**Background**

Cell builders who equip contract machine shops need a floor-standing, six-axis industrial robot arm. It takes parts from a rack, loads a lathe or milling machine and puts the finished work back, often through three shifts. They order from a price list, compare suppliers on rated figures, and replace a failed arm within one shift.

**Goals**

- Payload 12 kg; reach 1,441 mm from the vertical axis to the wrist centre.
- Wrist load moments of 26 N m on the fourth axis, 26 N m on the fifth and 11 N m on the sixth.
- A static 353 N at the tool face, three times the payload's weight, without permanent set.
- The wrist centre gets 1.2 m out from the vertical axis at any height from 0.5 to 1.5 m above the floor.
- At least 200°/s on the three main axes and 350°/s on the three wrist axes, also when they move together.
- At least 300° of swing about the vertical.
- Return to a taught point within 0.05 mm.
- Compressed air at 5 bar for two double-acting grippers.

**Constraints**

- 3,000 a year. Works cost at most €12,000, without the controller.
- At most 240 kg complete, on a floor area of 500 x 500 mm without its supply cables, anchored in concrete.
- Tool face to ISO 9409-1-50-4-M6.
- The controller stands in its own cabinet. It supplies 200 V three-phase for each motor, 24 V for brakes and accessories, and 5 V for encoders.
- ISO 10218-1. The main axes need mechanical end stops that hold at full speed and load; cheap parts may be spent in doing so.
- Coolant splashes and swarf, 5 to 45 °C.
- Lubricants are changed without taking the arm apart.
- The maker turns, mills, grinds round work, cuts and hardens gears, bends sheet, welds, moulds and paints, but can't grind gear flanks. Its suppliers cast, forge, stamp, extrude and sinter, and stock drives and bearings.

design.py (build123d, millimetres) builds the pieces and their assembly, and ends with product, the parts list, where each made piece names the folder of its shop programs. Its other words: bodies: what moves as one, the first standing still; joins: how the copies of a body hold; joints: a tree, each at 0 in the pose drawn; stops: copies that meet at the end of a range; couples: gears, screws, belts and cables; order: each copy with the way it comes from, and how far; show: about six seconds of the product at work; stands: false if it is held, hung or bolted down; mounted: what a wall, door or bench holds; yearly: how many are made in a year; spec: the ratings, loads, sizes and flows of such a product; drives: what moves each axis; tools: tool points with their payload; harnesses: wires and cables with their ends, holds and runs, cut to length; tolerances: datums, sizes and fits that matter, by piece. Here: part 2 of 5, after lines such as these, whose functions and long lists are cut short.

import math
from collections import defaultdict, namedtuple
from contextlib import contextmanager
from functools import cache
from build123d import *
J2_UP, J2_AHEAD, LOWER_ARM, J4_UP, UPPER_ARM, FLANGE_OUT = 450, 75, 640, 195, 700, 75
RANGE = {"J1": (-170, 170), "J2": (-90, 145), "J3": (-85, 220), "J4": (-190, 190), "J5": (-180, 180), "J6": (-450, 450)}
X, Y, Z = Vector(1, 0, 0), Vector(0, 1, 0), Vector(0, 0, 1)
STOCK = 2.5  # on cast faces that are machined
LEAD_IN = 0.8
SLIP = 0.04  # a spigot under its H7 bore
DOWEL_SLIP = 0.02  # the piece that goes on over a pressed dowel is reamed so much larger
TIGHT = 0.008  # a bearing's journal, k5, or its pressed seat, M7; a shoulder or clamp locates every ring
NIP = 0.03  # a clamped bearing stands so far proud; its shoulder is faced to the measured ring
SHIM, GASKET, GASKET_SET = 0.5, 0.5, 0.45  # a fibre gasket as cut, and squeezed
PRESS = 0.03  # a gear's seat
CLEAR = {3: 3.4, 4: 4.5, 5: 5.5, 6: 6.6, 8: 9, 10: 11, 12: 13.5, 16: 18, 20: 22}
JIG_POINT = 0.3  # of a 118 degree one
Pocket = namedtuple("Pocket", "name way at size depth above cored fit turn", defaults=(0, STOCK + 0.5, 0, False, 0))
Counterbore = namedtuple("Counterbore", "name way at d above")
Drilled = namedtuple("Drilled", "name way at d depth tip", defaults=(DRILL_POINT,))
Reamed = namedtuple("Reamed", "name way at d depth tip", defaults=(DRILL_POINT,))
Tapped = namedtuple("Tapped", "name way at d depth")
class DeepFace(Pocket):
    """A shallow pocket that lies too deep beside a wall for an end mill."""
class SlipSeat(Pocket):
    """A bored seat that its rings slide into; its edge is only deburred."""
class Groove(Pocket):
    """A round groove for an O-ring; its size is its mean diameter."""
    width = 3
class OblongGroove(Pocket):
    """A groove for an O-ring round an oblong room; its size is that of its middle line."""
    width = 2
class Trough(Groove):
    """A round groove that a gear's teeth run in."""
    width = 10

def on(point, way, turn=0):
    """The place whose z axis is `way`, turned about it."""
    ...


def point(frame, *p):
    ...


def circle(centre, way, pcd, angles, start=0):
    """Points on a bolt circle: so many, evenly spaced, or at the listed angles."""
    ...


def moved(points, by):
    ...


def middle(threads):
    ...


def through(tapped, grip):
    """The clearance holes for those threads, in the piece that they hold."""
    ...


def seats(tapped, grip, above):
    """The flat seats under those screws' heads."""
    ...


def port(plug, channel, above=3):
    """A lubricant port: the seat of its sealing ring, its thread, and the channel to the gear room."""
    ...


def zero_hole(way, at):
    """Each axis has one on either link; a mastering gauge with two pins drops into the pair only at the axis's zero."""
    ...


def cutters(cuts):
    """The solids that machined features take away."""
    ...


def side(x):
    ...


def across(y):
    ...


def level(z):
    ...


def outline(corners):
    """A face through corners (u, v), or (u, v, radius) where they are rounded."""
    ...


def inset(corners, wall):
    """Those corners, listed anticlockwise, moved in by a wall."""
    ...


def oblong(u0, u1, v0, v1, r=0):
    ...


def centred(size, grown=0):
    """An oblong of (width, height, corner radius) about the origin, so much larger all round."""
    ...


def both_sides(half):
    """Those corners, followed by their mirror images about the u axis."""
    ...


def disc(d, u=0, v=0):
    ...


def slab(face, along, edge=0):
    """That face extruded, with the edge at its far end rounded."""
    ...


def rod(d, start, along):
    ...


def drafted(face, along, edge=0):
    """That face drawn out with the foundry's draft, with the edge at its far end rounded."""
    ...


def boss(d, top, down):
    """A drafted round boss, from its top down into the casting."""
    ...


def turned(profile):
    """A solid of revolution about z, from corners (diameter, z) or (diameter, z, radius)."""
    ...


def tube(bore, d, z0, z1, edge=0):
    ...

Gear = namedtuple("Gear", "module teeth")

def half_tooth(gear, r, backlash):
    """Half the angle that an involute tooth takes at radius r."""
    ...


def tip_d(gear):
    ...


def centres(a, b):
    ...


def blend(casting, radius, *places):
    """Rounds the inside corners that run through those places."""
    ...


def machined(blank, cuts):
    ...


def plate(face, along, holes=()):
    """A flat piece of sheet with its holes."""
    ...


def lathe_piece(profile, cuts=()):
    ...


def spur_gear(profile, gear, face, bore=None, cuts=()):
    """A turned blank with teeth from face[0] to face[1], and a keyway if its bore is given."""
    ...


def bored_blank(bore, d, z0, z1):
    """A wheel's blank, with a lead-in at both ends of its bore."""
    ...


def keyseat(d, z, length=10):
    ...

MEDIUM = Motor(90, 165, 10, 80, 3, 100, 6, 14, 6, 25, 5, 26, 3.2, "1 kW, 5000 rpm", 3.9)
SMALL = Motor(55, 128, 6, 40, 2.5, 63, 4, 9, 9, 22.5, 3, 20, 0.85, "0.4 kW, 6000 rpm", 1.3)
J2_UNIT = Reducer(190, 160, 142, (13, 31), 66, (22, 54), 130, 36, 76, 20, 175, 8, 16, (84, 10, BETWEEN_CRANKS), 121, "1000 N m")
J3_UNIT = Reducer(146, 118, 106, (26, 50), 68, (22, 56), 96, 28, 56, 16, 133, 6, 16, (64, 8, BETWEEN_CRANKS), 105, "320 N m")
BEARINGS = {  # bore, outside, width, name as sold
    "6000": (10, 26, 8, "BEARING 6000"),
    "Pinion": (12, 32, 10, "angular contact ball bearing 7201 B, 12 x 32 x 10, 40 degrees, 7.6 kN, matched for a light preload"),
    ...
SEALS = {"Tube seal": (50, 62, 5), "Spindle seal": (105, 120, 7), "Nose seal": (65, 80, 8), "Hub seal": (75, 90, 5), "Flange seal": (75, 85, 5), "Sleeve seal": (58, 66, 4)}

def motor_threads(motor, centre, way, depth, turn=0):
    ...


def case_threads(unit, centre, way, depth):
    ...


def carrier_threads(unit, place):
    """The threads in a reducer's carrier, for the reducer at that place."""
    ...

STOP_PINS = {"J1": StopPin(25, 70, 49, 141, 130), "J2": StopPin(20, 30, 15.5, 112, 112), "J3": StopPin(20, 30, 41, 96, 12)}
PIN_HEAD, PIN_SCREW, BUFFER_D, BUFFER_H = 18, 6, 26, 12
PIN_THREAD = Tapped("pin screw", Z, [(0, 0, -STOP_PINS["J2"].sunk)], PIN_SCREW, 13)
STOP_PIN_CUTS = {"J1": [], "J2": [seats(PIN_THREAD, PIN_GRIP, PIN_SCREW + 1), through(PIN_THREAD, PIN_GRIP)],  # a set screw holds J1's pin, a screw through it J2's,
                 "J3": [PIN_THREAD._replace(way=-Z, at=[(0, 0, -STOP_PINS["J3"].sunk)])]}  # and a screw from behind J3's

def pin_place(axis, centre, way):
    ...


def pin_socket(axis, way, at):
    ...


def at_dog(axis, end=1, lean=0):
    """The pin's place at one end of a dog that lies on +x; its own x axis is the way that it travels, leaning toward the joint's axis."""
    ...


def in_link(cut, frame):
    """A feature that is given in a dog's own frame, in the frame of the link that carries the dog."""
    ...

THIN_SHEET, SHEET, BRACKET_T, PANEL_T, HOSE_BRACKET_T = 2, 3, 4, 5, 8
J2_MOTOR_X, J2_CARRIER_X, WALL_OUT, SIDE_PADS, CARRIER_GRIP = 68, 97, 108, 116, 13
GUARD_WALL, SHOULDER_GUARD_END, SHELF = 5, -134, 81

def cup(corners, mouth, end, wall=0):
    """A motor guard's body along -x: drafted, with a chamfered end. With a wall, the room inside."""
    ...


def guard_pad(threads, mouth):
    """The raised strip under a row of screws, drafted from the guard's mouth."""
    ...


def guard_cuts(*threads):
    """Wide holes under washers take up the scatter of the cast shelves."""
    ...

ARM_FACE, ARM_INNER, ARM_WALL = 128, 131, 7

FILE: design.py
# height, rear edge, front edge, outer face, width of the rear chamfer
ARM_ROWS = [(-74, -40, 40, 166, 20), (-58, -64, 62, 184, 28), (-32, -82, 76, 195, 36), (5, -94, 80, 200, 44), (45, -107, 66, 201, 48), (90, -122, 36, 200, 52),
            (145, -136, 14, 200, 54), (215, -146, -2, 200, 55), (295, -152, -12, 200, 53), (385, -154, -11, 200, 53), (465, -147, 0, 200, 56),
            (530, -131, 22, 198, 56), (590, -103, 46, 189, 48), (640, -66, 56, 174, 30)]
ARM_CORE_HOLES = [(-67, 488), (-62, 148)]  # the long core needs the lower one as its second print
ARM_PAD_THREADS = Tapped("equipment threads", -X, [(ARM_INNER - 2, y, z) for y, z in ((-102, 261), (-101, 213), (-97, 404))], 6, 11)
CLAMP_PAD, CLAMP_PITCH = 196, 64
ARM_CLAMPS = [(-112, 174, 97), (-106, 508, 77)]  # y, z, angle
ARM_CLAMP_THREADS = Tapped("cable plate screws", X, [p for y, z, a in ARM_CLAMPS for p in circle((CLAMP_PAD, y, z), X, CLAMP_PITCH, 2, a)], 6, 12)
J2_CASE_THREADS = case_threads(J2_UNIT, (ARM_FACE, 0, 0), -X, 19)
J3_CASE_THREADS = case_threads(J3_UNIT, (ARM_FACE, 0, LOWER_ARM), -X, 18)
ARM_PLUGS = [Tapped("grease port", -Z, [(152, 0, -92)], 10, 18), Tapped("grease port", -Y, [(158, -68, LOWER_ARM + 12)], 10, 18)]  # outlets of J2 and J3
ARM_EARTH = Tapped("earth screw", X, [(CLAMP_PAD - 6, -106, 116)], 6, 10)
J2_SOCKET = pin_socket("J2", -X, pin_place("J2", (ARM_FACE, 0, 0), X))
J2_PIN_THREAD = in_link(PIN_THREAD, on(J2_SOCKET.at[0], -X))
J3_DOG_ANGLE, J3_DOG_T = STOP_PINS["J3"].angle + sum(RANGE["J3"]) / 2 + 180, 15
J3_DOG_AT = on((ARM_FACE, 0, LOWER_ARM), -X, -J3_DOG_ANGLE)
J3_DOG_SCREWS = Tapped("dog screws", Z, [(94, y, 0) for y in (-13, 13)], 12, 28)
J3_DOG_THREADS = in_link(J3_DOG_SCREWS, J3_DOG_AT)
HUB_SCOOP = on((180, 8, -65), X.rotate(Axis.Y, 14))
HUB_DIMPLE = Drilled("dimple", Vector(0, -3, -1).normalized(), [(140, -98.5, 16.5)], 8, 2.5, JIG_POINT)
ARM_ZEROS = [zero_hole(Y, (ARM_FACE + 9, 97, 0)), zero_hole(-Y, (ARM_FACE + 9, -75, LOWER_ARM))]
ARM_BOSSES = [*ARM_CLAMP_THREADS.at, Vector(ARM_EARTH.at[0])]
LOWER_ARM_CUTS = [
    Pocket("J2 face", -X, [(ARM_FACE, 0, 0)], 200, cored=150), Pocket("J3 face", -X, [(ARM_FACE, 0, LOWER_ARM)], 156, cored=108),
    Pocket("J2 pilot", -X, [(ARM_FACE, 0, 0)], J2_UNIT.pilot, 14, cored=150, fit=True),
    Pocket("J3 pilot", -X, [(ARM_FACE, 0, LOWER_ARM)], J3_UNIT.pilot, 23, cored=108, fit=True),
    J2_CASE_THREADS, J3_CASE_THREADS, Pocket("stop seat", -X, J2_SOCKET.at, 42), J2_SOCKET, J2_PIN_THREAD,
    Pocket("dog seat", -X, [point(J3_DOG_AT, 93, 0, 0)], (46, 92, 11), turn=-J3_DOG_ANGLE), J3_DOG_THREADS, ARM_PAD_THREADS,
    Counterbore("pads", X, ARM_BOSSES, 24, 6), ARM_CLAMP_THREADS, ARM_EARTH]


def arm_section(z, rear, front, out, chamfer, wall=0):
    deep = out - ARM_INNER
    corners = [(ARM_INNER, rear, 6), (ARM_INNER + 0.55 * deep, rear + 1, 12), (out, rear + chamfer, 16), (out - 2, front - 2, 0.4 * deep), (ARM_INNER, front, 6)]
    return level(z) * outline(inset(corners, wall))


def j3_dog_corners():
    outer, inner = (point(at_dog("J3"), BUFFER_D / 2, v, 0) for v in (14, -14))
    return both_sides([(110, 26, 5), (outer.X, outer.Y, 3), (inner.X, inner.Y, 3)])


@cache
def lower_arm_casting():
    j2, j3, raw = on((0, 0, 0), X), on((0, 0, LOWER_ARM), X), ARM_FACE - STOCK
    with BuildPart() as arm:
        loft([arm_section(*row) for row in ARM_ROWS])
        loft([arm_section(*row, ARM_WALL) for row in ARM_ROWS[5:-1]], mode=Mode.SUBTRACT)
        add(j2 * turned([(0, raw), (194, raw), (192, 153, 12), (168, 175, 20), (90, 186), (0, 186)]))
        add(j3 * turned([(0, raw), (150, raw), (147, 165, 22), (104, 188, 14), (56, 188), (52, 185.5), (46, 185.5), (42, 189, 2), (0, 189)]))
        add([boss(20, p + X * STOCK, -X * 26) for p in ARM_BOSSES])
        add([boss(22, p, X * 5) for p in ARM_PAD_THREADS.at])
        add(j2 * turned([(0, raw), (155, raw), (155, 140), (158, 142), (158, 169, 4), (80, 178), (0, 178)]), mode=Mode.SUBTRACT)
        add(j3 * turned([(0, raw), (113, raw), (112, 164, 12), (84, 178, 8), (0, 178)]), mode=Mode.SUBTRACT)
        add([rod(42, (ARM_INNER - 1, y, z), X * (ARM_WALL + 3)) for y, z in ARM_CORE_HOLES], mode=Mode.SUBTRACT)
        add([rod(17, plug.at[0], plug.way * 12) for plug in ARM_PLUGS], mode=Mode.SUBTRACT)
        blend(arm, 5, (176, 79, -2), (ARM_INNER, -32, 572))
        add(boss(38, J2_SOCKET.at[0] - X * STOCK, X * 52))
        add(J3_DOG_AT * drafted(level(-5) * outline(inset(j3_dog_corners(), -2)), Z * (5 + STOCK)))
        add(J3_DOG_AT * Pos(middle(J3_DOG_SCREWS)) * drafted(level(-6) * centred((28, 54, 13)), -Z * 31, 3))
        add(HUB_SCOOP * turned([(0, 0), (52, 0, 4), (76, 14), (0, 14)]), mode=Mode.SUBTRACT)
    return arm.part


def make_lower_arm():
    return machined(lower_arm_casting(), [*LOWER_ARM_CUTS, *ARM_PLUGS, *ARM_ZEROS, HUB_DIMPLE])


def make_j3_dog():
    return plate(outline(j3_dog_corners()), Z * J3_DOG_T, [through(J3_DOG_SCREWS, J3_DOG_T)])


TIE_PLATES = {"Cable plate": (CLAMP_PITCH, 44), "Short cable plate": (CLAMP_PITCH, 26), "Small cable plate": (24, 44)}  # between its screws, from them to its bar


def make_cable_plate(name):
    """A plate on two screws, with a neck and a bar that the harness is tied along."""
    pitch, out = TIE_PLATES[name]
    right = [(pitch / 2 + 8, -7, 5), (pitch / 2 + 8, 7, 5), (10, 12, 3), (10, out - 7, 2), (24, out - 7, 3), (24, out + 7, 3)]
    holes = Drilled("screw holes", Z, [(u * pitch / 2, 0, BRACKET_T) for u in (-1, 1)], CLEAR[6], BRACKET_T)
    return plate(outline(right + [(-u, v, r) for u, v, r in reversed(right)]), Z * BRACKET_T, [holes])


# ---------------------------------------------------------------- elbow casing, J3 and J4

MOTOR_PINION, J4_WHEEL, J4_PINION, J4_GEAR = Gear(1, 20), Gear(1, 64), Gear(1.25, 20), Gear(1.25, 120)
J3_MOTOR_X, J3_CARRIER_X, NECK_OUT = 50, 78, 82
J3_PLACE = on((J3_CARRIER_X, 0, 0), X)
COVER_OUT, CASING_REAR, CASING_FLOOR, BEARINGS_END, CASING_FRONT, CASING_TOP = 106, 118, 180, 232, 249, 306
J4_AT = Vector(0, 0, J4_UP)
SECOND_SHAFT = circle(J4_AT, -Y, 2 * centres(J4_PINION, J4_GEAR), [-82])[0]
FIRST_SHAFT = circle(SECOND_SHAFT, -Y, 2 * centres(MOTOR_PINION, J4_WHEEL), [180])[0]
J4_MOTOR_TURN = 138
J4_MOTOR_AT = circle(FIRST_SHAFT, -Y, 2 * centres(MOTOR_PINION, J4_WHEEL), [J4_MOTOR_TURN])[0] + Y * COVER_OUT
SHAFTS = [FIRST_SHAFT, SECOND_SHAFT]
NECK = [(-78, -76, 50), (85, -72, 60), (168, 8, 100), (218, 69, 60), (240, 118, 10), (240, 170, 5), (122, 170, 5), (122, 78, 12), (-78, 68, 30)]
COVER_SHAPE = [(-64, 59, 28), (44.5, 59, 19), (44.5, 83, 3), (82, 83, 6), (103, 153, 80), (103, 236, 80), (40, CASING_TOP - 1.5, 12), (-40, CASING_TOP - 1.5, 12), (-103, 236, 80), (-103, 120, 50)]
# along the arm, half width, top, radius at the top's corners
BARREL_ROWS = [(CASING_REAR - STOCK, 105, CASING_TOP + STOCK + 2, 12), (150, 104, CASING_TOP + STOCK + 1, 12), (184, 103, CASING_TOP + STOCK, 12),
               (198, 99, 295, 60), (225, 90, 285, 80), (CASING_FRONT + STOCK, 79, 274, 74)]
ELBOW_GUARD, ELBOW_GUARD_END = [(-72, -64, 20), (66, -64, 20), (66, 62, 14), (-46, 62, 14), (-72, 40, 14)], -127
J3_CARRIER_THREADS = carrier_threads(J3_UNIT, J3_PLACE)
J3_MOTOR_THREADS = motor_threads(MEDIUM, (J3_MOTOR_X, 0, 0), -X, 17)
J4_MOTOR_THREADS = motor_threads(SMALL, J4_MOTOR_AT, -Y, 8, J4_MOTOR_TURN)
ELBOW_TOP_THREADS = Tapped("guard screws", Z, [(30, y, 62 - GUARD_WALL) for y in (-30, 30)], 6, 13)
ELBOW_REAR_THREADS = Tapped("guard screws", -Y, [(30, -72 + GUARD_WALL, z) for z in (-22, 22)], 6, 13)
COVER_THREADS = Tapped("cover screws", -Y, [(x, CASING_REAR, z) for x, z in ((-50, 67), (24, 66), (68, 92), (82, 148), (93, 220), (32, 292), (-32, 292), (-93, 220), (-90, 160))], 5, 11)
COVER_DOWELS = Reamed("dowel holes", -Y, [(-64, CASING_REAR, 262), (77, CASING_REAR, 116)], 5, 9)
J4_CLAMP_THREADS = Tapped("clamp ring screws", -Y, circle(J4_AT + Y * CASING_FLOOR, -Y, 136, 6), 4, 9)
BOX_BRACKET_THREADS = Tapped("bracket screws", Z, [(x, 166, CASING_TOP) for x in (-2, 26)], 6, 12)
ELBOW_SIDE_THREADS = Tapped("cable plate screws", X, circle((90, 133, 56), X, 24, 2, 30), 6, 12)
NECK_SADDLE = Tapped("saddle screw", -X, [(J3_MOTOR_X - STOCK, 156, 38)], 4, 8)
ELBOW_TOOLING = Drilled("tooling holes", X, [(NECK_OUT + 3, 67, 60), (NECK_OUT, 72, -54)], CLEAR[6], 41)
J3_SOCKET, J3_PIN_GRIP = pin_socket("J3", X, pin_place("J3", (NECK_OUT + 2, 0, 0), X)), 5
J3_PIN_THREAD = in_link(STOP_PIN_CUTS["J3"][0], on(J3_SOCKET.at[0], X))
ELBOW_LUGS = Pocket("tooling lugs", X, circle((NECK_OUT, 0, 0), X, 72, 3, 30), 18, above=27)
J3_SEAT = Pocket("stop seat", X, J3_SOCKET.at, 42, above=ELBOW_LUGS.above - 2)  # a fourth lug stands on it
NECK_THREADS = Tapped("equipment threads", -Y, [(x, -78, -14) for x in (64, 74)], 4, 7)
ELBOW_PLUG = Tapped("grease port", -Y, [(58, -76, 0)], 10, 13)  # inlet of J3
GEAR_ROOM = [(164, J4_AT), *((72, p) for p in SHAFTS)]
ELBOW_CUTS = [
    ELBOW_LUGS, Pocket("carrier pilot", X, [(NECK_OUT, 0, 0)], J3_UNIT.carrier, NECK_OUT - J3_CARRIER_X, cored=30, fit=True),
    Counterbore("pad", X, [(90, 133, 56)], 50, 4), ELBOW_SIDE_THREADS, J3_SEAT, J3_SOCKET,
    seats(J3_PIN_THREAD, J3_PIN_GRIP, 3), through(J3_PIN_THREAD, J3_PIN_GRIP),
    Pocket("motor face", -X, [(J3_MOTOR_X, 0, 0)], (92, 92, 11), cored=70),
    Pocket("motor pilot", -X, [(J3_MOTOR_X, 0, 0)], MEDIUM.pilot, J3_CARRIER_X - CARRIER_GRIP - J3_MOTOR_X, cored=30, fit=True),
    NECK_SADDLE, J3_MOTOR_THREADS, through(J3_CARRIER_THREADS, CARRIER_GRIP),
    DeepFace("cover face", -Y, [(0, CASING_REAR + GASKET_SET, 200)], (230, 238, 20)),
    DeepFace("cover face beside the neck", -Y, [(-30, CASING_REAR + GASKET_SET, 98)], (152, 80, 20)),
    Pocket("gear room floor", -Y, [J4_AT + Y * CASING_FLOOR], 158, cored=110),
    Pocket("shaft floors", -Y, moved(SHAFTS, Y * CASING_FLOOR), 40),
    Pocket("spindle bearing seat", -Y, [J4_AT + Y * CASING_FLOOR], 125, BEARINGS_END - CASING_FLOOR - NIP, cored=110, fit=True),
    Pocket("shaft bearing seats", -Y, moved(SHAFTS, Y * CASING_FLOOR), 26 - TIGHT, 8, fit=True),
    Pocket("ring reliefs", -Y, moved(SHAFTS, Y * (CASING_FLOOR + 8)), 21, 1, 0.5),
    COVER_DOWELS, ELBOW_REAR_THREADS, *port(ELBOW_PLUG, 38), NECK_THREADS, zero_hole(-Y, (NECK_OUT - 8, -78, 0)),
    Pocket("front face", Y, [J4_AT + Y * CASING_FRONT], 176, cored=110),
    Pocket("seal seat", Y, [J4_AT + Y * CASING_FRONT], *SEALS["Spindle seal"][1:], cored=110, fit=True),
    Pocket("shoulder", Y, [J4_AT + Y * CASING_FRONT], 116, CASING_FRONT - BEARINGS_END + 1, 0.2, cored=110),
    Pocket("equipment face", Z, [(0, 152, CASING_TOP)], (110, 100, 11), above=5.5), zero_hole(Z, (0, CASING_FRONT - 8, 279.2)), BOX_BRACKET_THREADS, ELBOW_TOP_THREADS]


def barrel_section(y, half, top, corner):
    flat, r = 0.414 * half, 0.94 * half
    right = [(flat, J4_UP - half, r), (half, J4_UP - flat, r), (half, J4_UP + flat, r), (min(flat, 40), top, corner)]
    return across(y) * outline(right + [(-x, z, radius) for x, z, radius in reversed(right)])


@cache
def elbow_casting():
    inner, rear = J3_MOTOR_X - STOCK, CASING_REAR - STOCK
    with BuildPart() as casing:
        loft([barrel_section(*row) for row in BARREL_ROWS], ruled=True)
        # the gear case under the barrel, and the neck down to J3
        loft([across(rear) * outline([(-62, 55, 28), (76, 55, 24), (92, 150, 5), (-100, 170, 5), (-101, 120, 50)]),
              across(196) * outline([(-54, 60, 28), (74, 60, 24), (78, 150, 5), (-86, 170, 5), (-86, 122, 50)]),
              across(238) * outline([(-25, 118, 16), (60, 118, 16), (66, 165, 5), (-60, 175, 5), (-58, 148, 20)])], ruled=True)
        add(slab(side(inner) * outline(NECK), X * (NECK_OUT - inner), 4))
        add(slab(side(inner + 2) * oblong(-39, 42, 47, 62 - GUARD_WALL, 3), -X * 29))
        add(slab(side(inner + 2) * oblong(-72 + GUARD_WALL, -57, -34, 34, 3), -X * 29))
        add(on((NECK_OUT - 5, 133, 56), X, 30) * slab(oblong(-22, 22, -10, 10, 8), Z * (13 + STOCK)))
        fillet(casing.edges(Select.NEW), 4)
        add(boss(34, J3_SOCKET.at[0] + X * STOCK, -X * 10))
        fillet(casing.edges(Select.NEW), 4)
        add(drafted(side(NECK_OUT - 1) * oblong(36, 104, 52, 68, 6), X * 4, 1.5))  # the raised rim of the neck
        add([rod(ELBOW_LUGS.size - 2, p, X * ELBOW_LUGS.above) for p in ELBOW_LUGS.at])
        add(rod(30, J3_SEAT.at[0], X * J3_SEAT.above))
        gear_room = Y * (CASING_FLOOR - STOCK - rear)
        add([*(rod(d, p + Y * rear, gear_room) for d, p in GEAR_ROOM), rod(32, J4_MOTOR_AT, Y * 32)], mode=Mode.SUBTRACT)
        add(rod(111, J4_AT + Y * rear, Y * 140), mode=Mode.SUBTRACT)
        add(on((0, 0, 0), X) * turned([(0, 45), (75, 45), (75, 61.5, 3), (32, 61.5), (32, 85), (0, 85)]), mode=Mode.SUBTRACT)
    return casing.part


def make_elbow_casing():
    return machined(elbow_casting(), [*ELBOW_CUTS, ELBOW_TOOLING, COVER_THREADS, J4_CLAMP_THREADS])


ELBOW_GUARD_CUTS = guard_cuts(ELBOW_TOP_THREADS, ELBOW_REAR_THREADS)


@cache
def elbow_guard_casting():
    mouth = J3_MOTOR_X - STOCK - 1
    with BuildPart() as guard:
        add(cup(ELBOW_GUARD, mouth, ELBOW_GUARD_END))
        add([guard_pad(t, mouth) for t in (ELBOW_TOP_THREADS, ELBOW_REAR_THREADS)])
        add(cup(ELBOW_GUARD, mouth, ELBOW_GUARD_END, GUARD_WALL), mode=Mode.SUBTRACT)
        extrude(oblong(-113, 70, 46, 90, 8), 80, both=True, mode=Mode.SUBTRACT)  # open in front for the plugs
    return guard.part


def make_elbow_guard():
    return machined(elbow_guard_casting(), ELBOW_GUARD_CUTS)


COVER_T = CASING_REAR - COVER_OUT
GUIDE_THREADS = Tapped("guide ring screws", -Y, circle(J4_AT + Y * COVER_OUT, -Y, 90, (30, 150, 290)), 4, 7)
COVER_SADDLE = Tapped("saddle screw", -Y, [(46, COVER_OUT, 89)], 4, 8)
HOSE_BRACKET_THREADS = Tapped("hose bracket screws", -Y, [(-90, COVER_OUT, 178), (-90, COVER_OUT, 202)], 5, COVER_T + 2)
COVER_PLUGS = Tapped("oil ports", -Y, [(40, COVER_OUT, 250), (-30, COVER_OUT, 82)], 10, COVER_T + 3)  # filler and drain of J4
GEAR_COVER_CUTS = [
    Pocket("joint face", Y, [(0, CASING_REAR, 180)], (240, 280, 32)),
    Pocket("shaft bearing seats", Y, moved(SHAFTS, Y * CASING_REAR), 26, 8.2, fit=True),  # the bearings slide, with 0.2 of end float
    Pocket("ring reliefs", Y, moved(SHAFTS, Y * (CASING_REAR - 8)), 21, 1, 0.5),
    Pocket("seal seat", Y, [J4_AT + Y * CASING_REAR], 80, COVER_T - 3, cored=64, fit=True), Pocket("spindle hole", Y, [J4_AT + Y * (COVER_OUT + 3)], 72, 3.5, 0.5, cored=64),
    COVER_DOWELS._replace(way=Y, d=COVER_DOWELS.d + DOWEL_SLIP, depth=8.5), Drilled("cover screws", Y, COVER_THREADS.at, CLEAR[5], COVER_T + 0.5),
    Pocket("outer face", -Y, [(0, COVER_OUT, 180)], (240, 280, 32)),
    Pocket("motor pilot", -Y, [J4_MOTOR_AT], SMALL.pilot, 3, fit=True), Pocket("pinion hole", -Y, [J4_MOTOR_AT + Y * 3], 26, COVER_T - 2.5, 0.5),
    J4_MOTOR_THREADS, GUIDE_THREADS, COVER_SADDLE]
GEAR_COVER_JIG_HOLES = [HOSE_BRACKET_THREADS, COVER_PLUGS]


@cache
def gear_cover_casting():
    with BuildPart() as cover:
        add(drafted(across(CASING_REAR + STOCK) * outline(COVER_SHAPE), -Y * (COVER_T + 2 * STOCK)))
        add(boss(66, J4_AT + Y * 125, -Y * 25), mode=Mode.SUBTRACT)
    return cover.part


def make_gear_cover():
    return machined(gear_cover_casting(), GEAR_COVER_CUTS + GEAR_COVER_JIG_HOLES)

def make_cover_gasket():
    with BuildSketch() as room:
        add([disc(d + 4, p.X, p.Z) for d, p in (*GEAR_ROOM, (32, J4_MOTOR_AT))])
        offset(amount=-2)
    holes = [disc(CLEAR[5], x, z) for x, _, z in COVER_THREADS.at + COVER_DOWELS.at]
    return plate(across(CASING_REAR) * (outline(COVER_SHAPE) - [room.face(), *holes]), Y * GASKET)


def ring_plate(centre, bore, d, thickness, threads):
    return plate(on(centre, threads.way) * (disc(d) - disc(bore)), threads.way * thickness, [through(threads, thickness)])


def make_guide_ring():
    return ring_plate(J4_AT + Y * COVER_OUT, 62, 100, SHEET, GUIDE_THREADS)


def make_j4_clamp_ring():
    return ring_plate(J4_AT + Y * CASING_FLOOR, 119, 146, SHEET, J4_CLAMP_THREADS)


# Round pieces of the upper arm: z is the distance ahead of J3.
RING_REAR, ARM_REAR, RING_D, PASSAGE = 251, 267, 148, 57
SPINDLE_JOURNAL = 100.025  # m5
J4_GEAR_THREADS = Tapped("gear screws", -Z, circle((0, 0, CASING_FLOOR), Z, 84, 8), 6, 14)
SPINDLE_THREADS = Tapped("arm screws", Z, circle((0, 0, ARM_REAR), Z, 92, 8), 6, 11)
SPINDLE_DOWEL = Reamed("dowel hole", Z, circle((0, 0, ARM_REAR), Z, 92, [22.5]), 5, 8)
SPINDLE_ZERO = zero_hole(-Y, (0, -RING_D / 2, RING_REAR + 7))
SPINDLE = [(PASSAGE, COVER_OUT + 2.5), (PASSAGE + 3, COVER_OUT + 1), (63.5, COVER_OUT + 1), (65 - SLIP, COVER_OUT + 3), (65 - SLIP, CASING_FLOOR), (99, CASING_FLOOR),
           (SPINDLE_JOURNAL, CASING_FLOOR + 1), (SPINDLE_JOURNAL, BEARINGS_END - NIP), (104, BEARINGS_END - NIP), (105, BEARINGS_END + 1.5), (105, RING_REAR), (RING_D - 2, RING_REAR),
           (RING_D, RING_REAR + 1), (RING_D, ARM_REAR - 2), (RING_D - 4, ARM_REAR), (76 - SLIP, ARM_REAR), (76 - SLIP, ARM_REAR + 3.2), (74.4, ARM_REAR + 4),
           (68, ARM_REAR + 4), (66, ARM_REAR + 3), (66, 205), (PASSAGE, 195)]
# Spacer and sleeve are ground together to one length, so the clamped pair keeps the light preload that it is sold with.
# The sleeve's collar centres it in the spacer until the spindle is in
J4_SPAN = (CASING_FLOOR + BEARINGS["Spindle"][2], BEARINGS_END - BEARINGS["Spindle"][2])
J4_SPACER = tube(118, 125 - 2 * SLIP, *J4_SPAN, 0.5)
J4_SLEEVE = [(100.3, J4_SPAN[0]), (107, J4_SPAN[0]), (107, 204), (117.4, 204), (117.4, 208), (107, 208), (107, J4_SPAN[1]), (101.3, J4_SPAN[1]), (100.3, J4_SPAN[1] - 0.5)]
# The output gear is a scissor gear. Four springs in half pockets turn its thin ring against the other flank of the pinion's teeth with 30 N m,
# more than the allowed wrist moment. A pin in the setting hole keeps the teeth in line while the pinion goes in
J4_GEAR_FACE, SCISSOR_FACE, SCISSOR_BORE = (157, 171), (150, 157), 98
KEEPER_AT = SCISSOR_FACE[0] - 0.1
J4_GEAR_GRIP = CASING_FLOOR - KEEPER_AT + SHEET
Spring = namedtuple("Spring", "wire d coils free fitted")
SCISSOR_SPRING, SPRING_CIRCLE, SPRING_ANGLES, SPRING_PLAY = Spring(1.6, 8, 7, 22.7, 19), 120, (0, 90, 180, 270), 2
J4_GEAR_BLANK = [(65, KEEPER_AT), (SCISSOR_BORE - 1, KEEPER_AT), (SCISSOR_BORE - SLIP, KEEPER_AT + 0.5), (SCISSOR_BORE - SLIP, J4_GEAR_FACE[0]), (tip_d(J4_GEAR), J4_GEAR_FACE[0]),
                 (tip_d(J4_GEAR), J4_GEAR_FACE[1]), (107, J4_GEAR_FACE[1]), (107, CASING_FLOOR), (66.6, CASING_FLOOR), (65, CASING_FLOOR - LEAD_IN)]
SCISSOR_BLANK = bored_blank(SCISSOR_BORE, tip_d(J4_GEAR), *SCISSOR_FACE)


def spring_pockets(way):
    """One half's pockets and setting hole: each spring bears on one end of its pocket, and is free of the other."""
    centre, size = (0, 0, J4_GEAR_FACE[0]), (SCISSOR_SPRING.d + 3, SCISSOR_SPRING.fitted + SPRING_PLAY)
    pockets = [Pocket("spring pocket", way, [point(on(centre, Z, a), SPRING_CIRCLE / 2, way.Z * SPRING_PLAY / 2, 0)], (*(size[::-1] if a % 180 else size), 1.75), SCISSOR_SPRING.d / 2 + 0.2, 0.5)
               for a in SPRING_ANGLES]
    return [*pockets, Drilled("setting hole", way, circle(centre, Z, SPRING_CIRCLE, [45]), 4, 7.2)]


J4_GEAR_CUTS, SCISSOR_CUTS = [*spring_pockets(-Z), through(J4_GEAR_THREADS, CASING_FLOOR - KEEPER_AT)], spring_pockets(Z)
WHEEL_W = 12
FIRST_FACE, SECOND_FACE = (131, 147), (145, 173)  # each shaft's wheel sits against its pinion
J4_WHEEL_BLANK = bored_blank(12, tip_d(J4_WHEEL), 0, WHEEL_W)
MOTOR_PINION_FACE = (SMALL.shoulder, SMALL.tip + 0.5)
MOTOR_PINION_BLANK = bored_blank(SMALL.shaft, tip_d(MOTOR_PINION), *MOTOR_PINION_FACE)


def countershaft(gear, face):
    start, end, journal, sliding, seat = CASING_REAR - 8, CASING_FLOOR + 8, 10 + TIGHT, 10 - TIGHT, 12 + PRESS
    return [(0, start), (9, start), (journal, start + 0.5), (journal, CASING_REAR), (11.4, CASING_REAR), (seat, CASING_REAR + 0.6), (seat, face[0]), (tip_d(gear), face[0]),
            (tip_d(gear), face[1]), (14, face[1]), (14, CASING_FLOOR), (sliding, CASING_FLOOR), (sliding, end - 0.5), (9, end), (0, end)]


FIRST_BLANK, SECOND_BLANK = countershaft(MOTOR_PINION, FIRST_FACE), countershaft(J4_PINION, SECOND_FACE)
FIRST_CUTS, SECOND_CUTS = [keyseat(12, FIRST_FACE[0] - WHEEL_W / 2)], [keyseat(12, SECOND_FACE[0] - WHEEL_W / 2)]


def make_j4_spindle():
    return lathe_piece(SPINDLE, [J4_GEAR_THREADS, SPINDLE_THREADS, SPINDLE_DOWEL, SPINDLE_ZERO])


def make_j4_spacer():
    return lathe_piece(J4_SPACER)


def make_j4_sleeve():
    return lathe_piece(J4_SLEEVE)


def make_j4_output_gear():
    return spur_gear(J4_GEAR_BLANK, J4_GEAR, J4_GEAR_FACE, cuts=J4_GEAR_CUTS)


def make_j4_scissor_ring():
    return spur_gear(SCISSOR_BLANK, J4_GEAR, SCISSOR_FACE, cuts=SCISSOR_CUTS)


def make_scissor_keeper():
    return plate(level(KEEPER_AT) * (disc(SCISSOR_BORE + 10) - disc(66)), -Z * SHEET, [through(J4_GEAR_THREADS, J4_GEAR_GRIP)])


def make_scissor_spring():
    return lathe_piece(tube(SCISSOR_SPRING.d - 2 * SCISSOR_SPRING.wire, SCISSOR_SPRING.d, 0, SCISSOR_SPRING.fitted))


def make_j4_first_shaft():
    return spur_gear(FIRST_BLANK, MOTOR_PINION, FIRST_FACE, cuts=FIRST_CUTS)


def make_j4_second_shaft():
    return spur_gear(SECOND_BLANK, J4_PINION, SECOND_FACE, cuts=SECOND_CUTS)


def make_j4_wheel():
    return spur_gear(J4_WHEEL_BLANK, J4_WHEEL, (0, WHEEL_W), 12)


def make_motor_pinion():
    return spur_gear(MOTOR_PINION_BLANK, MOTOR_PINION, MOTOR_PINION_FACE, SMALL.shaft)


# ---------------------------------------------------------------- upper arm

ARM_END, ARM_GRIP, BEAM_IN, BEAM_OUT, BEAM_HALF, MOTOR_PLATE_T, BEAM_FLANGE = 560, 11, 21, 103, 70, 10, 10
ROOM_HALF = 59  # 3.5 clear of the wrist motors, as cast
SCREW_ROW = (ROOM_HALF + BEAM_HALF) / 2
LID_TILT, LID_L, LID_WALL, LID_GRIP = 6.5, 277, 2.5, 3
LID = Plane((58, 272, 0), x_dir=Y.rotate(Axis.Z, -LID_TILT), z_dir=X.rotate(Axis.Z, -LID_TILT)).location  # the cover's slanted joint
LID_SCREWS = [(u, v * SCREW_ROW, 0) for u in (24, 136, 252) for v in (-1, 1)]
ARM_SECTION = [(-63, -60, 58), (30, -BEAM_HALF, 200), (BEAM_OUT, -BEAM_HALF, 8), (BEAM_OUT, BEAM_HALF, 8), (30, BEAM_HALF, 200), (-63, 60, 58)]
ARM_THREADS = Tapped("arm screws", Y, [point(on((0, 0, 0), Y), p) for p in SPINDLE_THREADS.at], 6, SPINDLE_THREADS.depth)
WRIST_THREADS = Tapped("wrist screws", Y, [(x, ARM_END, z) for x in (33, 64, 94) for z in (-SCREW_ROW, SCREW_ROW)], 5, 12)
WRIST_DOWELS = Reamed("dowel holes", Y, [(48, ARM_END, -SCREW_ROW), (79, ARM_END, SCREW_ROW)], 4, 8.5)
LID_THREADS = Tapped("cover screws", Z, LID_SCREWS, 4, 9)
LID_CUTS = [Pocket("cover joint", Z, [(LID_L / 2 - 14.5, 0, 0)], (LID_L + 30, 170, 11), above=15), LID_THREADS]  # in the joint's own frame
BULKHEAD_T, BULKHEAD_END, BULKHEAD_TIE = 4.5, 330, 342  # it shields the motors from the open hose way, and the wrist harness is tied to it
MOUTH_TIE = (-4, 422)  # the tool's tubes are tied between two slots in the floor
UPPER_ARM_PLUG = Tapped("service port", -Z, [(57, 422, 2 - BEAM_HALF)], 10, 14)
ARM_SCREW_SEAT = Counterbore("screw seat", Y, [(0, ARM_REAR + ARM_GRIP, 0)], 104, 4)
UPPER_ARM_CUTS = [
    Pocket("spindle face", -Y, [(0, ARM_REAR, 0)], 190, cored=66), Pocket("spindle pilot", -Y, [(0, ARM_REAR, 0)], 76, 5, cored=66, fit=True),
    Drilled("arm screws", -Y, ARM_THREADS.at, CLEAR[6], ARM_GRIP + 3),
    Reamed("dowel hole", -Y, [point(on((0, 0, 0), Y), p) for p in SPINDLE_DOWEL.at], SPINDLE_DOWEL.d, ARM_GRIP + 3),
    Pocket("wrist face", Y, [(64, ARM_END, 0)], (110, 170, 32)), WRIST_THREADS, WRIST_DOWELS,
    Counterbore("port seat", -Z, UPPER_ARM_PLUG.at, 15, 3), UPPER_ARM_PLUG]


@cache
def upper_arm_casting():
    rear, length = ARM_REAR - STOCK, ARM_END - ARM_REAR + 2 * STOCK
    with BuildPart() as arm:
        add(slab(across(rear + length) * outline(ARM_SECTION), -Y * length, 7.5))  # rounded toward the J4 ring
        # the tube ends half way, and the beam goes on alone
        extrude(outline([(-70, 427), (BEAM_IN, 456, 22), (BEAM_IN, 570), (-70, 570)]), 80, both=True, mode=Mode.SUBTRACT)
        add(LID * slab(level(STOCK) * oblong(-30, LID_L - 2, -80, 80), Z * 60), mode=Mode.SUBTRACT)
        room = across(ARM_REAR + ARM_GRIP + 2) * outline([(-57, -54.5, 52), (26, -ROOM_HALF, 100), (93, -ROOM_HALF, 5), (93, ROOM_HALF, 5), (26, ROOM_HALF, 100), (-57, 54.5, 52)])
        slots = [oblong(BULKHEAD_TIE - 5, BULKHEAD_TIE + 5, z - 3, z + 3, 2) for z in (-8, 8)]
        bulkhead = slab(side(BEAM_IN) * (oblong(BULKHEAD_END, 600, -80, 80) - slots), X * BULKHEAD_T)
        add(slab(room, Y * 300) - bulkhead, mode=Mode.SUBTRACT)
        add(rod(70, (0, rear, 0), Y * 20), mode=Mode.SUBTRACT)
        add([slab(level(-40) * Pos(*MOUTH_TIE) * oblong(x - 3, x + 3, -5, 5, 2), -Z * 30) for x in (-8, 8)], mode=Mode.SUBTRACT)
    return arm.part


def make_upper_arm():
    with BuildPart() as arm:
        add(upper_arm_casting())
        add(cutters([*UPPER_ARM_CUTS, ARM_SCREW_SEAT]), mode=Mode.SUBTRACT)
        add([LID * cutter for cutter in cutters(LID_CUTS)], mode=Mode.SUBTRACT)
    return arm.part


LID_SIDE = [(0, 0), (LID_L, 0), (LID_L - 4, 13), (24, 58)]  # along the joint, above it


def lid_body(wall=0):
    """The cover as one solid; with a wall, the room inside it."""
    lean, below = 0.2, 20
    (u0, _), (u1, _), (u2, h2), (u3, h3) = LID_SIDE
    profile = [(u0 - below * (u3 - u0) / h3, -below, 0), (u1 + below * (u1 - u2) / h2, -below, 0), (u2, h2, 0), (u3, h3, 0)]
    half = BEAM_HALF - wall
    with BuildPart() as body:
        extrude(Plane.XZ * outline([c[:2] for c in inset(profile, wall)]), 100, both=True)
        extrude(side(-30) * outline([(-half - lean * below, -below), (half + lean * below, -below), (half - lean * 70, 70), (lean * 70 - half, 70)]), 340, dir=X, mode=Mode.INTERSECT)
        fillet([e for e in body.edges() if e.center().Z > 1 - below], 11 - wall)
        split(bisect_by=level(-wall / 5))
    return body.part


def lid_pockets(wall=0):
    """The notches for the screw heads, drafted; with a wall, the bosses round them."""
    def notch(u, v, z, r):
        return (level(z) * oblong(u - r, u + r, *sorted((v - math.copysign(r, v), 1.4 * v)), r)).outer_wire()
    return [Solid.make_loft([notch(u, v, -2 if wall else LID_GRIP, 4 + wall), notch(u, v, 62, 6 + wall)], ruled=True) for u, v, _ in LID_SCREWS]


@cache
def lid_outside():
    with BuildPart() as outside:
        add(lid_body())
        add(lid_pockets(), mode=Mode.SUBTRACT)
        add(cutters([through(LID_THREADS, LID_GRIP)]), mode=Mode.SUBTRACT)
    return outside.part


@cache
def lid_room():
    with BuildPart() as room:
        add(lid_body(LID_WALL))
        add(lid_pockets(2), mode=Mode.SUBTRACT)
    return room.part


def make_upper_arm_cover():
    with BuildPart() as cover:
        add(lid_outside())
        add(lid_room(), mode=Mode.SUBTRACT)
    return cover.part


# ---------------------------------------------------------------- wrist

WRIST_WHEEL, BEVEL_PINION, BEVEL_GEAR = Gear(1, 30), Gear(2, 30), Gear(2, 40)
HYPOID_RATIO, HYPOID_OFFSET, MOTOR_Z = {"J5": 40, "J6": 20}, 19, 28
HYPOID_AT = {"J5": Vector(79.5, 0, HYPOID_OFFSET), "J6": Vector(82.5, 0, -HYPOID_OFFSET)}
MOTOR_IN = math.sqrt(centres(MOTOR_PINION, WRIST_WHEEL) ** 2 - (MOTOR_Z - HYPOID_OFFSET) ** 2)
WRIST_MOTOR_AT = {j: Vector(p.X - MOTOR_IN, ARM_END, math.copysign(MOTOR_Z, p.Z)) for j, p in HYPOID_AT.items()}
WRIST_MOTOR_THREADS = {j: motor_threads(SMALL, p, -Y, 7.1) for j, p in WRIST_MOTOR_AT.items()}  # blind, as oil lies behind them
BEAM_REAR, PINION_REAR, HYPOID_SEAT = ARM_END + MOTOR_PLATE_T, 594, 636
SPUR_FLOOR = PINION_REAR - SHIM
SPUR_ROOM = Pocket("spur gear room", -Y, [(71, BEAM_REAR, 0)], (57, 94, 11), SPUR_FLOOR - BEAM_REAR, 0.5)
# Beam, motor plate and upper arm meet metal to metal, under washers on milled seats; an O-ring round the spur room keeps the oil in.
WRIST_JOINT = (BEAM_IN, BEAM_OUT + 2.5, -BEAM_HALF, BEAM_HALF, 8)
BEAM_CORD, BEAM_LAND = 1.5, 2.25  # from the room to the middle of the groove
BEAM_GROOVE = OblongGroove("O-ring groove", -Y, SPUR_ROOM.at, tuple(size + k * BEAM_LAND for size, k in zip(SPUR_ROOM.size, (2, 2, 1))), 1.15, 0.2)
WASHER_SEATS = [Pocket("washer seats", Z * way, [(63, BEAM_REAR + BEAM_FLANGE + 10, way * (SCREW_ROW - 5.5))], (110, 20, 7), above=13) for way in (1, -1)]
BEAM_R, J5_FACE, J5_BEARING, J5_FLOOR, J5_LID = 58, 52, 59.5, 67.5, 98
PINION_JOURNAL, PINION_SEAT, PINION_BEARING_W, _ = BEARINGS["Pinion"]
RETAINER_T, J5_CLAMP_T = 5, 5
MOTOR_PLATE_HOLES = [Drilled("pinion holes", -Y, list(WRIST_MOTOR_AT.values()), 26, MOTOR_PLATE_T)]
MOTOR_PLATE_CUTS = [Pocket("motor pilots", -Y, list(WRIST_MOTOR_AT.values()), SMALL.pilot, 3, cored=24, fit=True), *WRIST_MOTOR_THREADS.values(),
                    WRIST_DOWELS._replace(way=-Y, depth=MOTOR_PLATE_T + 0.5), Drilled("wrist screws", -Y, WRIST_THREADS.at, CLEAR[5], MOTOR_PLATE_T + 0.5)]
RETAINER_D, RETAINER_PCD, RETAINER_EAR, RETAINER_TURN = 34, 48, 4.5, 60
RETAINER_AT = [on(p + Y * SPUR_FLOOR, -Y, RETAINER_TURN) for p in HYPOID_AT.values()]
RETAINER_SCREWS = Tapped("retainer screws", Z, circle((0, 0, 0), Z, RETAINER_PCD, 2), 4, 12.2)
RETAINER_THREADS = RETAINER_SCREWS._replace(way=-Y, at=[point(at, p) for at in RETAINER_AT for p in RETAINER_SCREWS.at])
J5_CLAMP_SCREWS = Tapped("clamp ring screws", Z, circle((0, 0, J5_FLOOR), Z, 94, 8), 4, 8.1)
J5_CLAMP_THREADS = J5_CLAMP_SCREWS._replace(way=X, at=[point(on((0, UPPER_ARM, 0), X), p) for p in J5_CLAMP_SCREWS.at])
WRIST_LID_THREADS = Tapped("lid screws", X, circle((J5_LID, UPPER_ARM, 0), X, 109, 6), 3, 8)
# The spur, hypoid and bevel rooms share their oil through drilled ways. Each has a port: whichever J4 and J5 turn down drains or fills, and another vents.
WRIST_PLUG = Tapped("oil ports", Z, [(50, SPUR_FLOOR - 4, BEAM_R - 1), (82, UPPER_ARM - 41, BEAM_R - 1)], 10, 19)
BEAM_OIL_WAY = Drilled("oil way", -Y, [(81, SPUR_FLOOR, -42)], 8, 80)
BEAM_ZERO = zero_hole(Z, (J5_FACE + 8, UPPER_ARM, BEAM_R))
WRIST_BEAM_CUTS = [
    Pocket("inner face", -X, [(J5_FACE, UPPER_ARM - 4, 0)], (150, 150, 11), above=3.8), Pocket("seal seat", -X, [(J5_FACE, UPPER_ARM, 0)], 90, 5, cored=72, fit=True),
    Pocket("lid face", X, [(J5_LID, UPPER_ARM + 10, 0)], (140, 150, 11), above=8),
    Pocket("gear room", X, [(J5_LID, UPPER_ARM, 0)], 102, J5_LID - J5_FLOOR, 0.5, cored=72),
    Pocket("bearing seat", X, [(J5_FLOOR, UPPER_ARM, 0)], 86, 8 - NIP, cored=72, fit=True), Pocket("shoulder", X, [(J5_BEARING, UPPER_ARM, 0)], 81, 4, 0.5, cored=72),
    WRIST_LID_THREADS,
    Pocket("joint face", -Y, [(64, BEAM_REAR, 0)], (110, 170, 32)), SPUR_ROOM, BEAM_GROOVE, *WASHER_SEATS,
    SlipSeat("pinion bearing seats", -Y, moved(HYPOID_AT.values(), Y * SPUR_FLOOR), PINION_SEAT, HYPOID_SEAT + SHIM - SPUR_FLOOR - NIP, fit=True),
    Drilled("pinion ways", -Y, moved(HYPOID_AT.values(), Y * HYPOID_SEAT), 22, 24), BEAM_OIL_WAY,
    Pocket("ring reliefs", -Y, moved(HYPOID_AT.values(), Y * (HYPOID_SEAT + SHIM)), 26, 1, 0.5),
    RETAINER_THREADS, Drilled("wrist screws", -Y, moved(WRIST_THREADS.at, Y * MOTOR_PLATE_T), CLEAR[5], BEAM_FLANGE + STOCK + 1),
    Reamed("dowel holes", -Y, moved(WRIST_DOWELS.at, Y * MOTOR_PLATE_T), 4, BEAM_FLANGE + STOCK + 1),
    *port(WRIST_PLUG, 30), BEAM_ZERO]


def make_motor_plate():
    return plate(across(ARM_END) * oblong(*WRIST_JOINT), Y * MOTOR_PLATE_T, MOTOR_PLATE_HOLES + MOTOR_PLATE_CUTS)


@cache
def wrist_beam_casting():
    rear, r, tip = BEAM_REAR - STOCK, BEAM_R + 1, UPPER_ARM + BEAM_R + 1
    plan = [(BEAM_IN + 1, rear), (BEAM_OUT - 0.5, rear), (BEAM_OUT - 0.5, 636, 30), (J5_LID + STOCK, 650, 30), (J5_LID + STOCK, 770), (J5_FACE - STOCK, 770),
            (J5_FACE - STOCK, 616, 25), (BEAM_IN + 1, 590.5, 15)]
    with BuildPart() as beam:
        add(drafted(side(BEAM_OUT) * outline([(rear - 5, -55), (630, -r, 200), (tip, -r, r), (tip, r, r), (630, r, 200), (rear - 5, 55)]), X * (BEAM_IN - BEAM_OUT)))
        extrude(outline(plan), 70, both=True, mode=Mode.INTERSECT)
        fillet([e for e in beam.edges() if e.center().Y > rear + 1 and abs(e.tangent_at(0.5).X) < 0.99 and abs(e.tangent_at(0.5).Z) < 0.99 or e.center().Y > 720 and e.length > 60], 3)
        extrude(across(rear) * oblong(*WRIST_JOINT), BEAM_FLANGE + 2 * STOCK, dir=Y)
        fillet(beam.edges(Select.NEW), 2)
        add(rod(17, Vector(WRIST_PLUG.at[0]) + Z * 1.5, -Z * 6))
        add(on((0, UPPER_ARM, 0), X) * turned([(0, 40), (76, 40), (76, J5_FLOOR + STOCK), (97, J5_FLOOR + STOCK), (97, 110), (0, 110)]), mode=Mode.SUBTRACT)
        extrude(across(rear) * oblong(45, 97, -44.5, 44.5, 9), SPUR_FLOOR - BEAM_REAR, dir=Y, mode=Mode.SUBTRACT)
    return beam.part


def make_wrist_beam():
    return machined(wrist_beam_casting(), [*WRIST_BEAM_CUTS, J5_CLAMP_THREADS])


def make_wrist_lid():
    return plate(on((J5_LID + GASKET_SET, UPPER_ARM, 0), X) * disc(2 * BEAM_R + 1), X * SHEET, [through(WRIST_LID_THREADS, SHEET + GASKET_SET)])


def make_lid_gasket():
    return ring_plate((J5_LID, UPPER_ARM, 0), 101, 2 * BEAM_R + 1, GASKET, WRIST_LID_THREADS)


# Each pinion runs in a pair of angular bearings, back to back. Its own retainer clamps the outer rings and their spacer between two shims; a nut clamps
# the wheel, the inner rings and their sleeve on the pinion's collar. Spacer and sleeve are ground together to one length, which keeps the pair's light preload.
PINION_SPAN = (PINION_REAR + PINION_BEARING_W, HYPOID_SEAT - PINION_BEARING_W)
PINION_SPACER = tube(26, PINION_SEAT - 0.1, *PINION_SPAN, 0.4)
PINION_SLEEVE = tube(PINION_JOURNAL + 0.1, 17, *PINION_SPAN, 0.4)


def make_pinion_spacer():
    return lathe_piece(PINION_SPACER)


def make_pinion_sleeve():
    return lathe_piece(PINION_SLEEVE)


# The shims are chosen by thickness: a pinion's sets the tooth contact, a wheel's the backlash.
# The shim under a pinion's retainer makes up the change, so that its two are always 1 mm together.
def make_pinion_shim():
    return plate(disc(PINION_SEAT - 0.3) - disc(26), Z * SHIM)


def make_j5_wheel_shim():
    return plate(level(J5_FLOOR) * (disc(76) - disc(HUB_NOSE + 0.3)), Z * SHIM, [through(HYPOID_THREADS, SHIM), hub_oil_ways(J5_FLOOR + SHIM)])


J5_CLAMP_RING = [(81, J5_FLOOR), (101.6, J5_FLOOR), (101.6, J5_FLOOR + J5_CLAMP_T), (87, J5_FLOOR + J5_CLAMP_T), (87, J5_FLOOR + 2), (81, J5_FLOOR + 2)]
J5_CLAMP_CUTS = [through(J5_CLAMP_SCREWS, J5_CLAMP_T)]


def make_j5_clamp_ring():
    return lathe_piece(J5_CLAMP_RING, J5_CLAMP_CUTS)


def make_bearing_retainer():
    r, ear = RETAINER_D / 2, RETAINER_EAR
    slope = math.asin(2 * (r - ear) / RETAINER_PCD)
    tip, waist = r / math.sin(slope), r / math.cos(slope)
    return plate(outline([(tip, 0, ear), (0, waist, r), (-tip, 0, ear), (0, -waist, r)]) - disc(24), Z * RETAINER_T, [through(RETAINER_SCREWS, RETAINER_T)])


WRIST_WHEEL_AT, WRIST_WHEEL_BORE, NUT_ROOM = ARM_END + MOTOR_PINION_FACE[1] - WHEEL_W, 10, 5
PINION_KEYSEAT = keyseat(WRIST_WHEEL_BORE, PINION_REAR - 6)
WRIST_WHEEL_L = PINION_REAR - WRIST_WHEEL_AT
WRIST_WHEEL_BLANK = [(20, 0), (tip_d(WRIST_WHEEL), 0), (tip_d(WRIST_WHEEL), WHEEL_W), (17, WHEEL_W), (17, WRIST_WHEEL_L), (WRIST_WHEEL_BORE + 0.8, WRIST_WHEEL_L),
                     (WRIST_WHEEL_BORE, WRIST_WHEEL_L - 0.4), (WRIST_WHEEL_BORE, NUT_ROOM), (20, NUT_ROOM)]


def make_wrist_wheel():
    return spur_gear(WRIST_WHEEL_BLANK, WRIST_WHEEL, (0, WHEEL_W), WRIST_WHEEL_BORE)


# Round pieces on J5 and J6: z is the distance from the wrist centre.
HUB_FACE, HUB_GRIP, HUB_END, HOUSING_D, HOUSING_REAR, HOUSING_FRONT, WRIST_PASSAGE = 44.5, 2.8, 79, 102, 11, 58, 55
CROSS_JOURNAL, CROSS_SEAT, CROSS_BEARING_W, _ = BEARINGS["Cross shaft"]
HUB_ANGLES, HUB_SEAT, HUB_NOSE, HUB_RECESS, WHEEL_CIRCLE = (60, 108, 156, 204, 252, 300), CROSS_SEAT - TIGHT, 40, 46, 50
CROSS_SPAN = (HUB_RECESS + CROSS_BEARING_W, HUB_END - CROSS_BEARING_W)
CROSS_SLEEVE = tube(CROSS_JOURNAL + 0.1, 20, *CROSS_SPAN, 0.4)  # between the inner rings; it takes the end screw's force, and its length sets the preload
HUB_THREADS = Tapped("hub screws", X, circle((HUB_FACE, 0, 0), X, 84, HUB_ANGLES), 4, 9)
HYPOID_THREADS = Tapped("wheel screws", Z, circle((0, 0, J5_FLOOR), Z, WHEEL_CIRCLE, 6), 4, 8)
HUB_SCREWS = Tapped("hub screws", Z, circle((0, 0, HUB_FACE), Z, 84, HUB_ANGLES), 4, 9)
J5_HUB = [(CROSS_SEAT + 1, HUB_RECESS), (60, HUB_RECESS), (60, HUB_FACE - 2), (65, HUB_FACE - 2), (66 - SLIP, HUB_FACE - 1.5), (66 - SLIP, HUB_FACE), (96, HUB_FACE), (96, J5_FACE - 1),
          (95, J5_FACE - 0.5), (75, J5_FACE - 0.5), (75, J5_BEARING - 1), (74, J5_BEARING + NIP), (70 + TIGHT, J5_BEARING + NIP), (70 + TIGHT, J5_FLOOR - 0.6), (69, J5_FLOOR),
          (HUB_NOSE - SLIP, J5_FLOOR), (HUB_NOSE - SLIP, HUB_END - 0.5), (HUB_NOSE - 1, HUB_END), (CROSS_SEAT + 1, HUB_END), (HUB_SEAT, HUB_END - 0.5), (HUB_SEAT, CROSS_SPAN[1]),
          (27, CROSS_SPAN[1]), (27, CROSS_SPAN[0]), (HUB_SEAT, CROSS_SPAN[0]), (HUB_SEAT, HUB_RECESS + 0.5)]
HUB_O_RING = 72


def hub_oil_ways(z):
    """From that height through the J5 wheel, its shim and the hub, to the bevel room."""
    return Drilled("oil ways", Z, circle((0, 0, z), Z, WHEEL_CIRCLE, 2, 90), 5, z - HUB_RECESS + 0.5)


J5_HUB_CUTS = [Groove("O-ring groove", -Z, [(0, 0, HUB_FACE)], HUB_O_RING + 2, 1.5, 0.2), HYPOID_THREADS, seats(HUB_SCREWS, HUB_GRIP, 5), through(HUB_SCREWS, HUB_GRIP), hub_oil_ways(J5_FLOOR)]
HUB_ZERO = zero_hole(Y, (0, 48, HUB_FACE + 3.5))
HOLDER_SCREWS = Tapped("seal holder screws", Z, circle((0, 0, HOUSING_FRONT), Z, 94, 8, 22.5), 3, 7)
HOUSING_THREADS = HOLDER_SCREWS._replace(way=Y, at=circle((0, HOUSING_FRONT, 0), Y, 94, 8, 22.5))
SLEEVE_D, SLEEVE_SEAT, SLEEVE_SEAL_W = SEALS["Sleeve seal"]
SEAL_FLOOR, PINION_FLOOR = HOUSING_REAR + 3, 35.5
# The seal holder clamps the J6 bearing metal to metal; an O-ring in a rebate round the outer ring seals that joint.
HOLDER_O_RING, HOLDER_CORD, HOLDER_REBATE = 87, 1, 0.75
BEVEL_FLOOR = SEAL_FLOOR + SLEEVE_SEAL_W + 0.5
HOUSING_PLUG = Tapped("oil port", -Y, [(36.5, -46, 0)], 10, 12)
WRIST_HOUSING_CUTS = [
    Pocket("front face", Y, [(0, HOUSING_FRONT, 0)], 110, cored=74), SlipSeat("bearing seat", Y, [(0, HOUSING_FRONT, 0)], 86, 8 - NIP, cored=74, fit=True),
    Pocket("O-ring rebate", Y, [(0, HOUSING_FRONT, 0)], HOLDER_O_RING + 2 * HOLDER_CORD, HOLDER_REBATE, 0.5, cored=84),
    Pocket("gear room", Y, [(0, HOUSING_FRONT - 8, 0)], 83.4, HOUSING_FRONT - 8 - BEVEL_FLOOR, 0.5, cored=52),
    Pocket("seal seat", Y, [(0, BEVEL_FLOOR, 0)], SLEEVE_SEAT, BEVEL_FLOOR - SEAL_FLOOR, cored=52, fit=True),
    Pocket("passage", Y, [(0, SEAL_FLOOR, 0)], WRIST_PASSAGE, 4, 0.5, cored=50), HOUSING_THREADS, Pocket("flat beside the beam", X, [(49.5, 53, 0)], (24, 44, 9)),
    Pocket("hub face", X, [(HUB_FACE, 0, 0)], 98, above=8, cored=58), Pocket("pinion room", X, [(HUB_FACE, 0, 0)], 66, HUB_FACE - PINION_FLOOR, fit=True),
    Trough("room for the teeth", X, [(PINION_FLOOR, 0, 0)], 54, 3.5, 0.2), HUB_THREADS, Pocket("port seat", -Y, HOUSING_PLUG.at, 36), *port(HOUSING_PLUG, 18)[1:]]


@cache
def wrist_housing_casting():
    front = HOUSING_FRONT + STOCK
    with BuildPart() as housing:
        add(on((0, 0, 0), Y) * turned([(0, HOUSING_REAR), (94, HOUSING_REAR, 8), (HOUSING_D, 42, 30), (HOUSING_D, front), (0, front)]))
        add(slab(side(HUB_FACE + STOCK) * outline([(-48, -48, 48), (22, -48, 20), (42, -18), (42, 18), (22, 48, 20), (-48, 48, 48)]), -X * (HUB_FACE + STOCK - 28)))
        add(on((0, 0, 0), Y) * turned([(0, 0), (51, 0), (51, BEVEL_FLOOR + STOCK), (78, BEVEL_FLOOR + STOCK), (78, 70), (0, 70)]), mode=Mode.SUBTRACT)
        add(rod(61, (PINION_FLOOR + STOCK, 0, 0), X * 20), mode=Mode.SUBTRACT)
    return housing.part


def make_wrist_housing():
    return machined(wrist_housing_casting(), WRIST_HOUSING_CUTS)


def make_j5_hub():
    return lathe_piece(J5_HUB, [*J5_HUB_CUTS, HUB_ZERO])


BEVEL_FACE, BEVEL_BACKLASH = 8, 0.06  # off each gear; after the quench, a shim behind the pinion sets the mesh at its tightest tooth


def bevel_point(gear, mate, height, aside=0, scale=1):
    """A point on the back cone of a straight bevel gear whose apex is the origin: so high over the pitch cone, so far aside."""
    cone = math.atan2(gear.teeth, mate.teeth)
    return Vector(gear.module * gear.teeth / 2 + height * math.cos(cone), aside, gear.module * mate.teeth / 2 - height * math.sin(cone)) * scale


def bevel_flank(gear, mate):
    """Half of a tooth gap on the back cone, from the root up: (height, half width)."""
    spur = Gear(gear.module, gear.teeth * math.hypot(gear.teeth, mate.teeth) / mate.teeth)
    pitch, flank = spur.module * spur.teeth / 2, []
    for height in (-1.2, -0.4, 0.35, 1.15):
        r = pitch + height * gear.module
        angle = math.pi / spur.teeth - half_tooth(spur, r, BEVEL_BACKLASH)
        flank.append((r * math.cos(angle) - pitch, r * math.sin(angle)))
    return flank


BEVEL_TOE = 1 - BEVEL_FACE / math.hypot(BEVEL_GEAR.teeth, BEVEL_PINION.teeth)
BEVEL_GAP = (BEVEL_TOE - 0.07, 1.03)  # a tooth gap runs out past toe and heel


def bevel_rim(gear, mate):
    """The blank's corners round the teeth: root and tip at the toe, tip and root at the heel."""
    corners = [bevel_point(gear, mate, h * gear.module, 0, s) for h, s in ((-1.45, BEVEL_TOE), (1, BEVEL_TOE), (1, 1), (-1.45, 1))]
    return [(round(2 * p.X, 2), round(p.Z, 2)) for p in corners]


def bevel_gear(profile, gear, mate, cuts):
    flank = bevel_flank(gear, mate)
    section = [(h, -w) for h, w in reversed(flank)] + flank
    gap = Solid.make_loft([Wire.make_polygon([bevel_point(gear, mate, h, w, s) for h, w in section]) for s in BEVEL_GAP], ruled=True)
    with BuildPart() as piece:
        add(turned(profile))
        with PolarLocations(0, gear.teeth):
            add(gap, mode=Mode.SUBTRACT)
        add(cutters(cuts), mode=Mode.SUBTRACT)
    return piece.part


J6_WHEEL_SEAT, J6_BEARING, FLANGE_GRIP = 90.5, HOUSING_FRONT - 8, 19
PINION_RIM, GEAR_RIM = bevel_rim(BEVEL_PINION, BEVEL_GEAR), bevel_rim(BEVEL_GEAR, BEVEL_PINION)
# The J6 wheel is a close push fit on two keys, and its end screw draws it on, so that no press bears on the balls.
BEVEL_PINION_BLANK = [(0, PINION_RIM[1][1]), *PINION_RIM[1:], (52, 43.5), (20, 43.5), (20, HUB_RECESS - SHIM), (CROSS_JOURNAL + TIGHT, HUB_RECESS - SHIM),
                      (CROSS_JOURNAL + TIGHT, HUB_END), (CROSS_JOURNAL, HUB_END), (CROSS_JOURNAL, J6_WHEEL_SEAT - 0.7), (CROSS_JOURNAL - 0.8, J6_WHEEL_SEAT - 0.3), (0, J6_WHEEL_SEAT - 0.3)]
J6_END_THREAD = Tapped("wheel screw", Z, [(0, 0, J6_WHEEL_SEAT - 0.3)], 5, 15)
J6_KEYSEAT = keyseat(CROSS_JOURNAL, HUB_END + 5.6)
BEVEL_PINION_CUTS = [J6_END_THREAD, J6_KEYSEAT, J6_KEYSEAT._replace(way=-X, at=moved(J6_KEYSEAT.at, X * -CROSS_JOURNAL)),
                     Pocket("face recess", -Z, [(0, 0, PINION_RIM[1][1])], 47, 4, 0.5)]
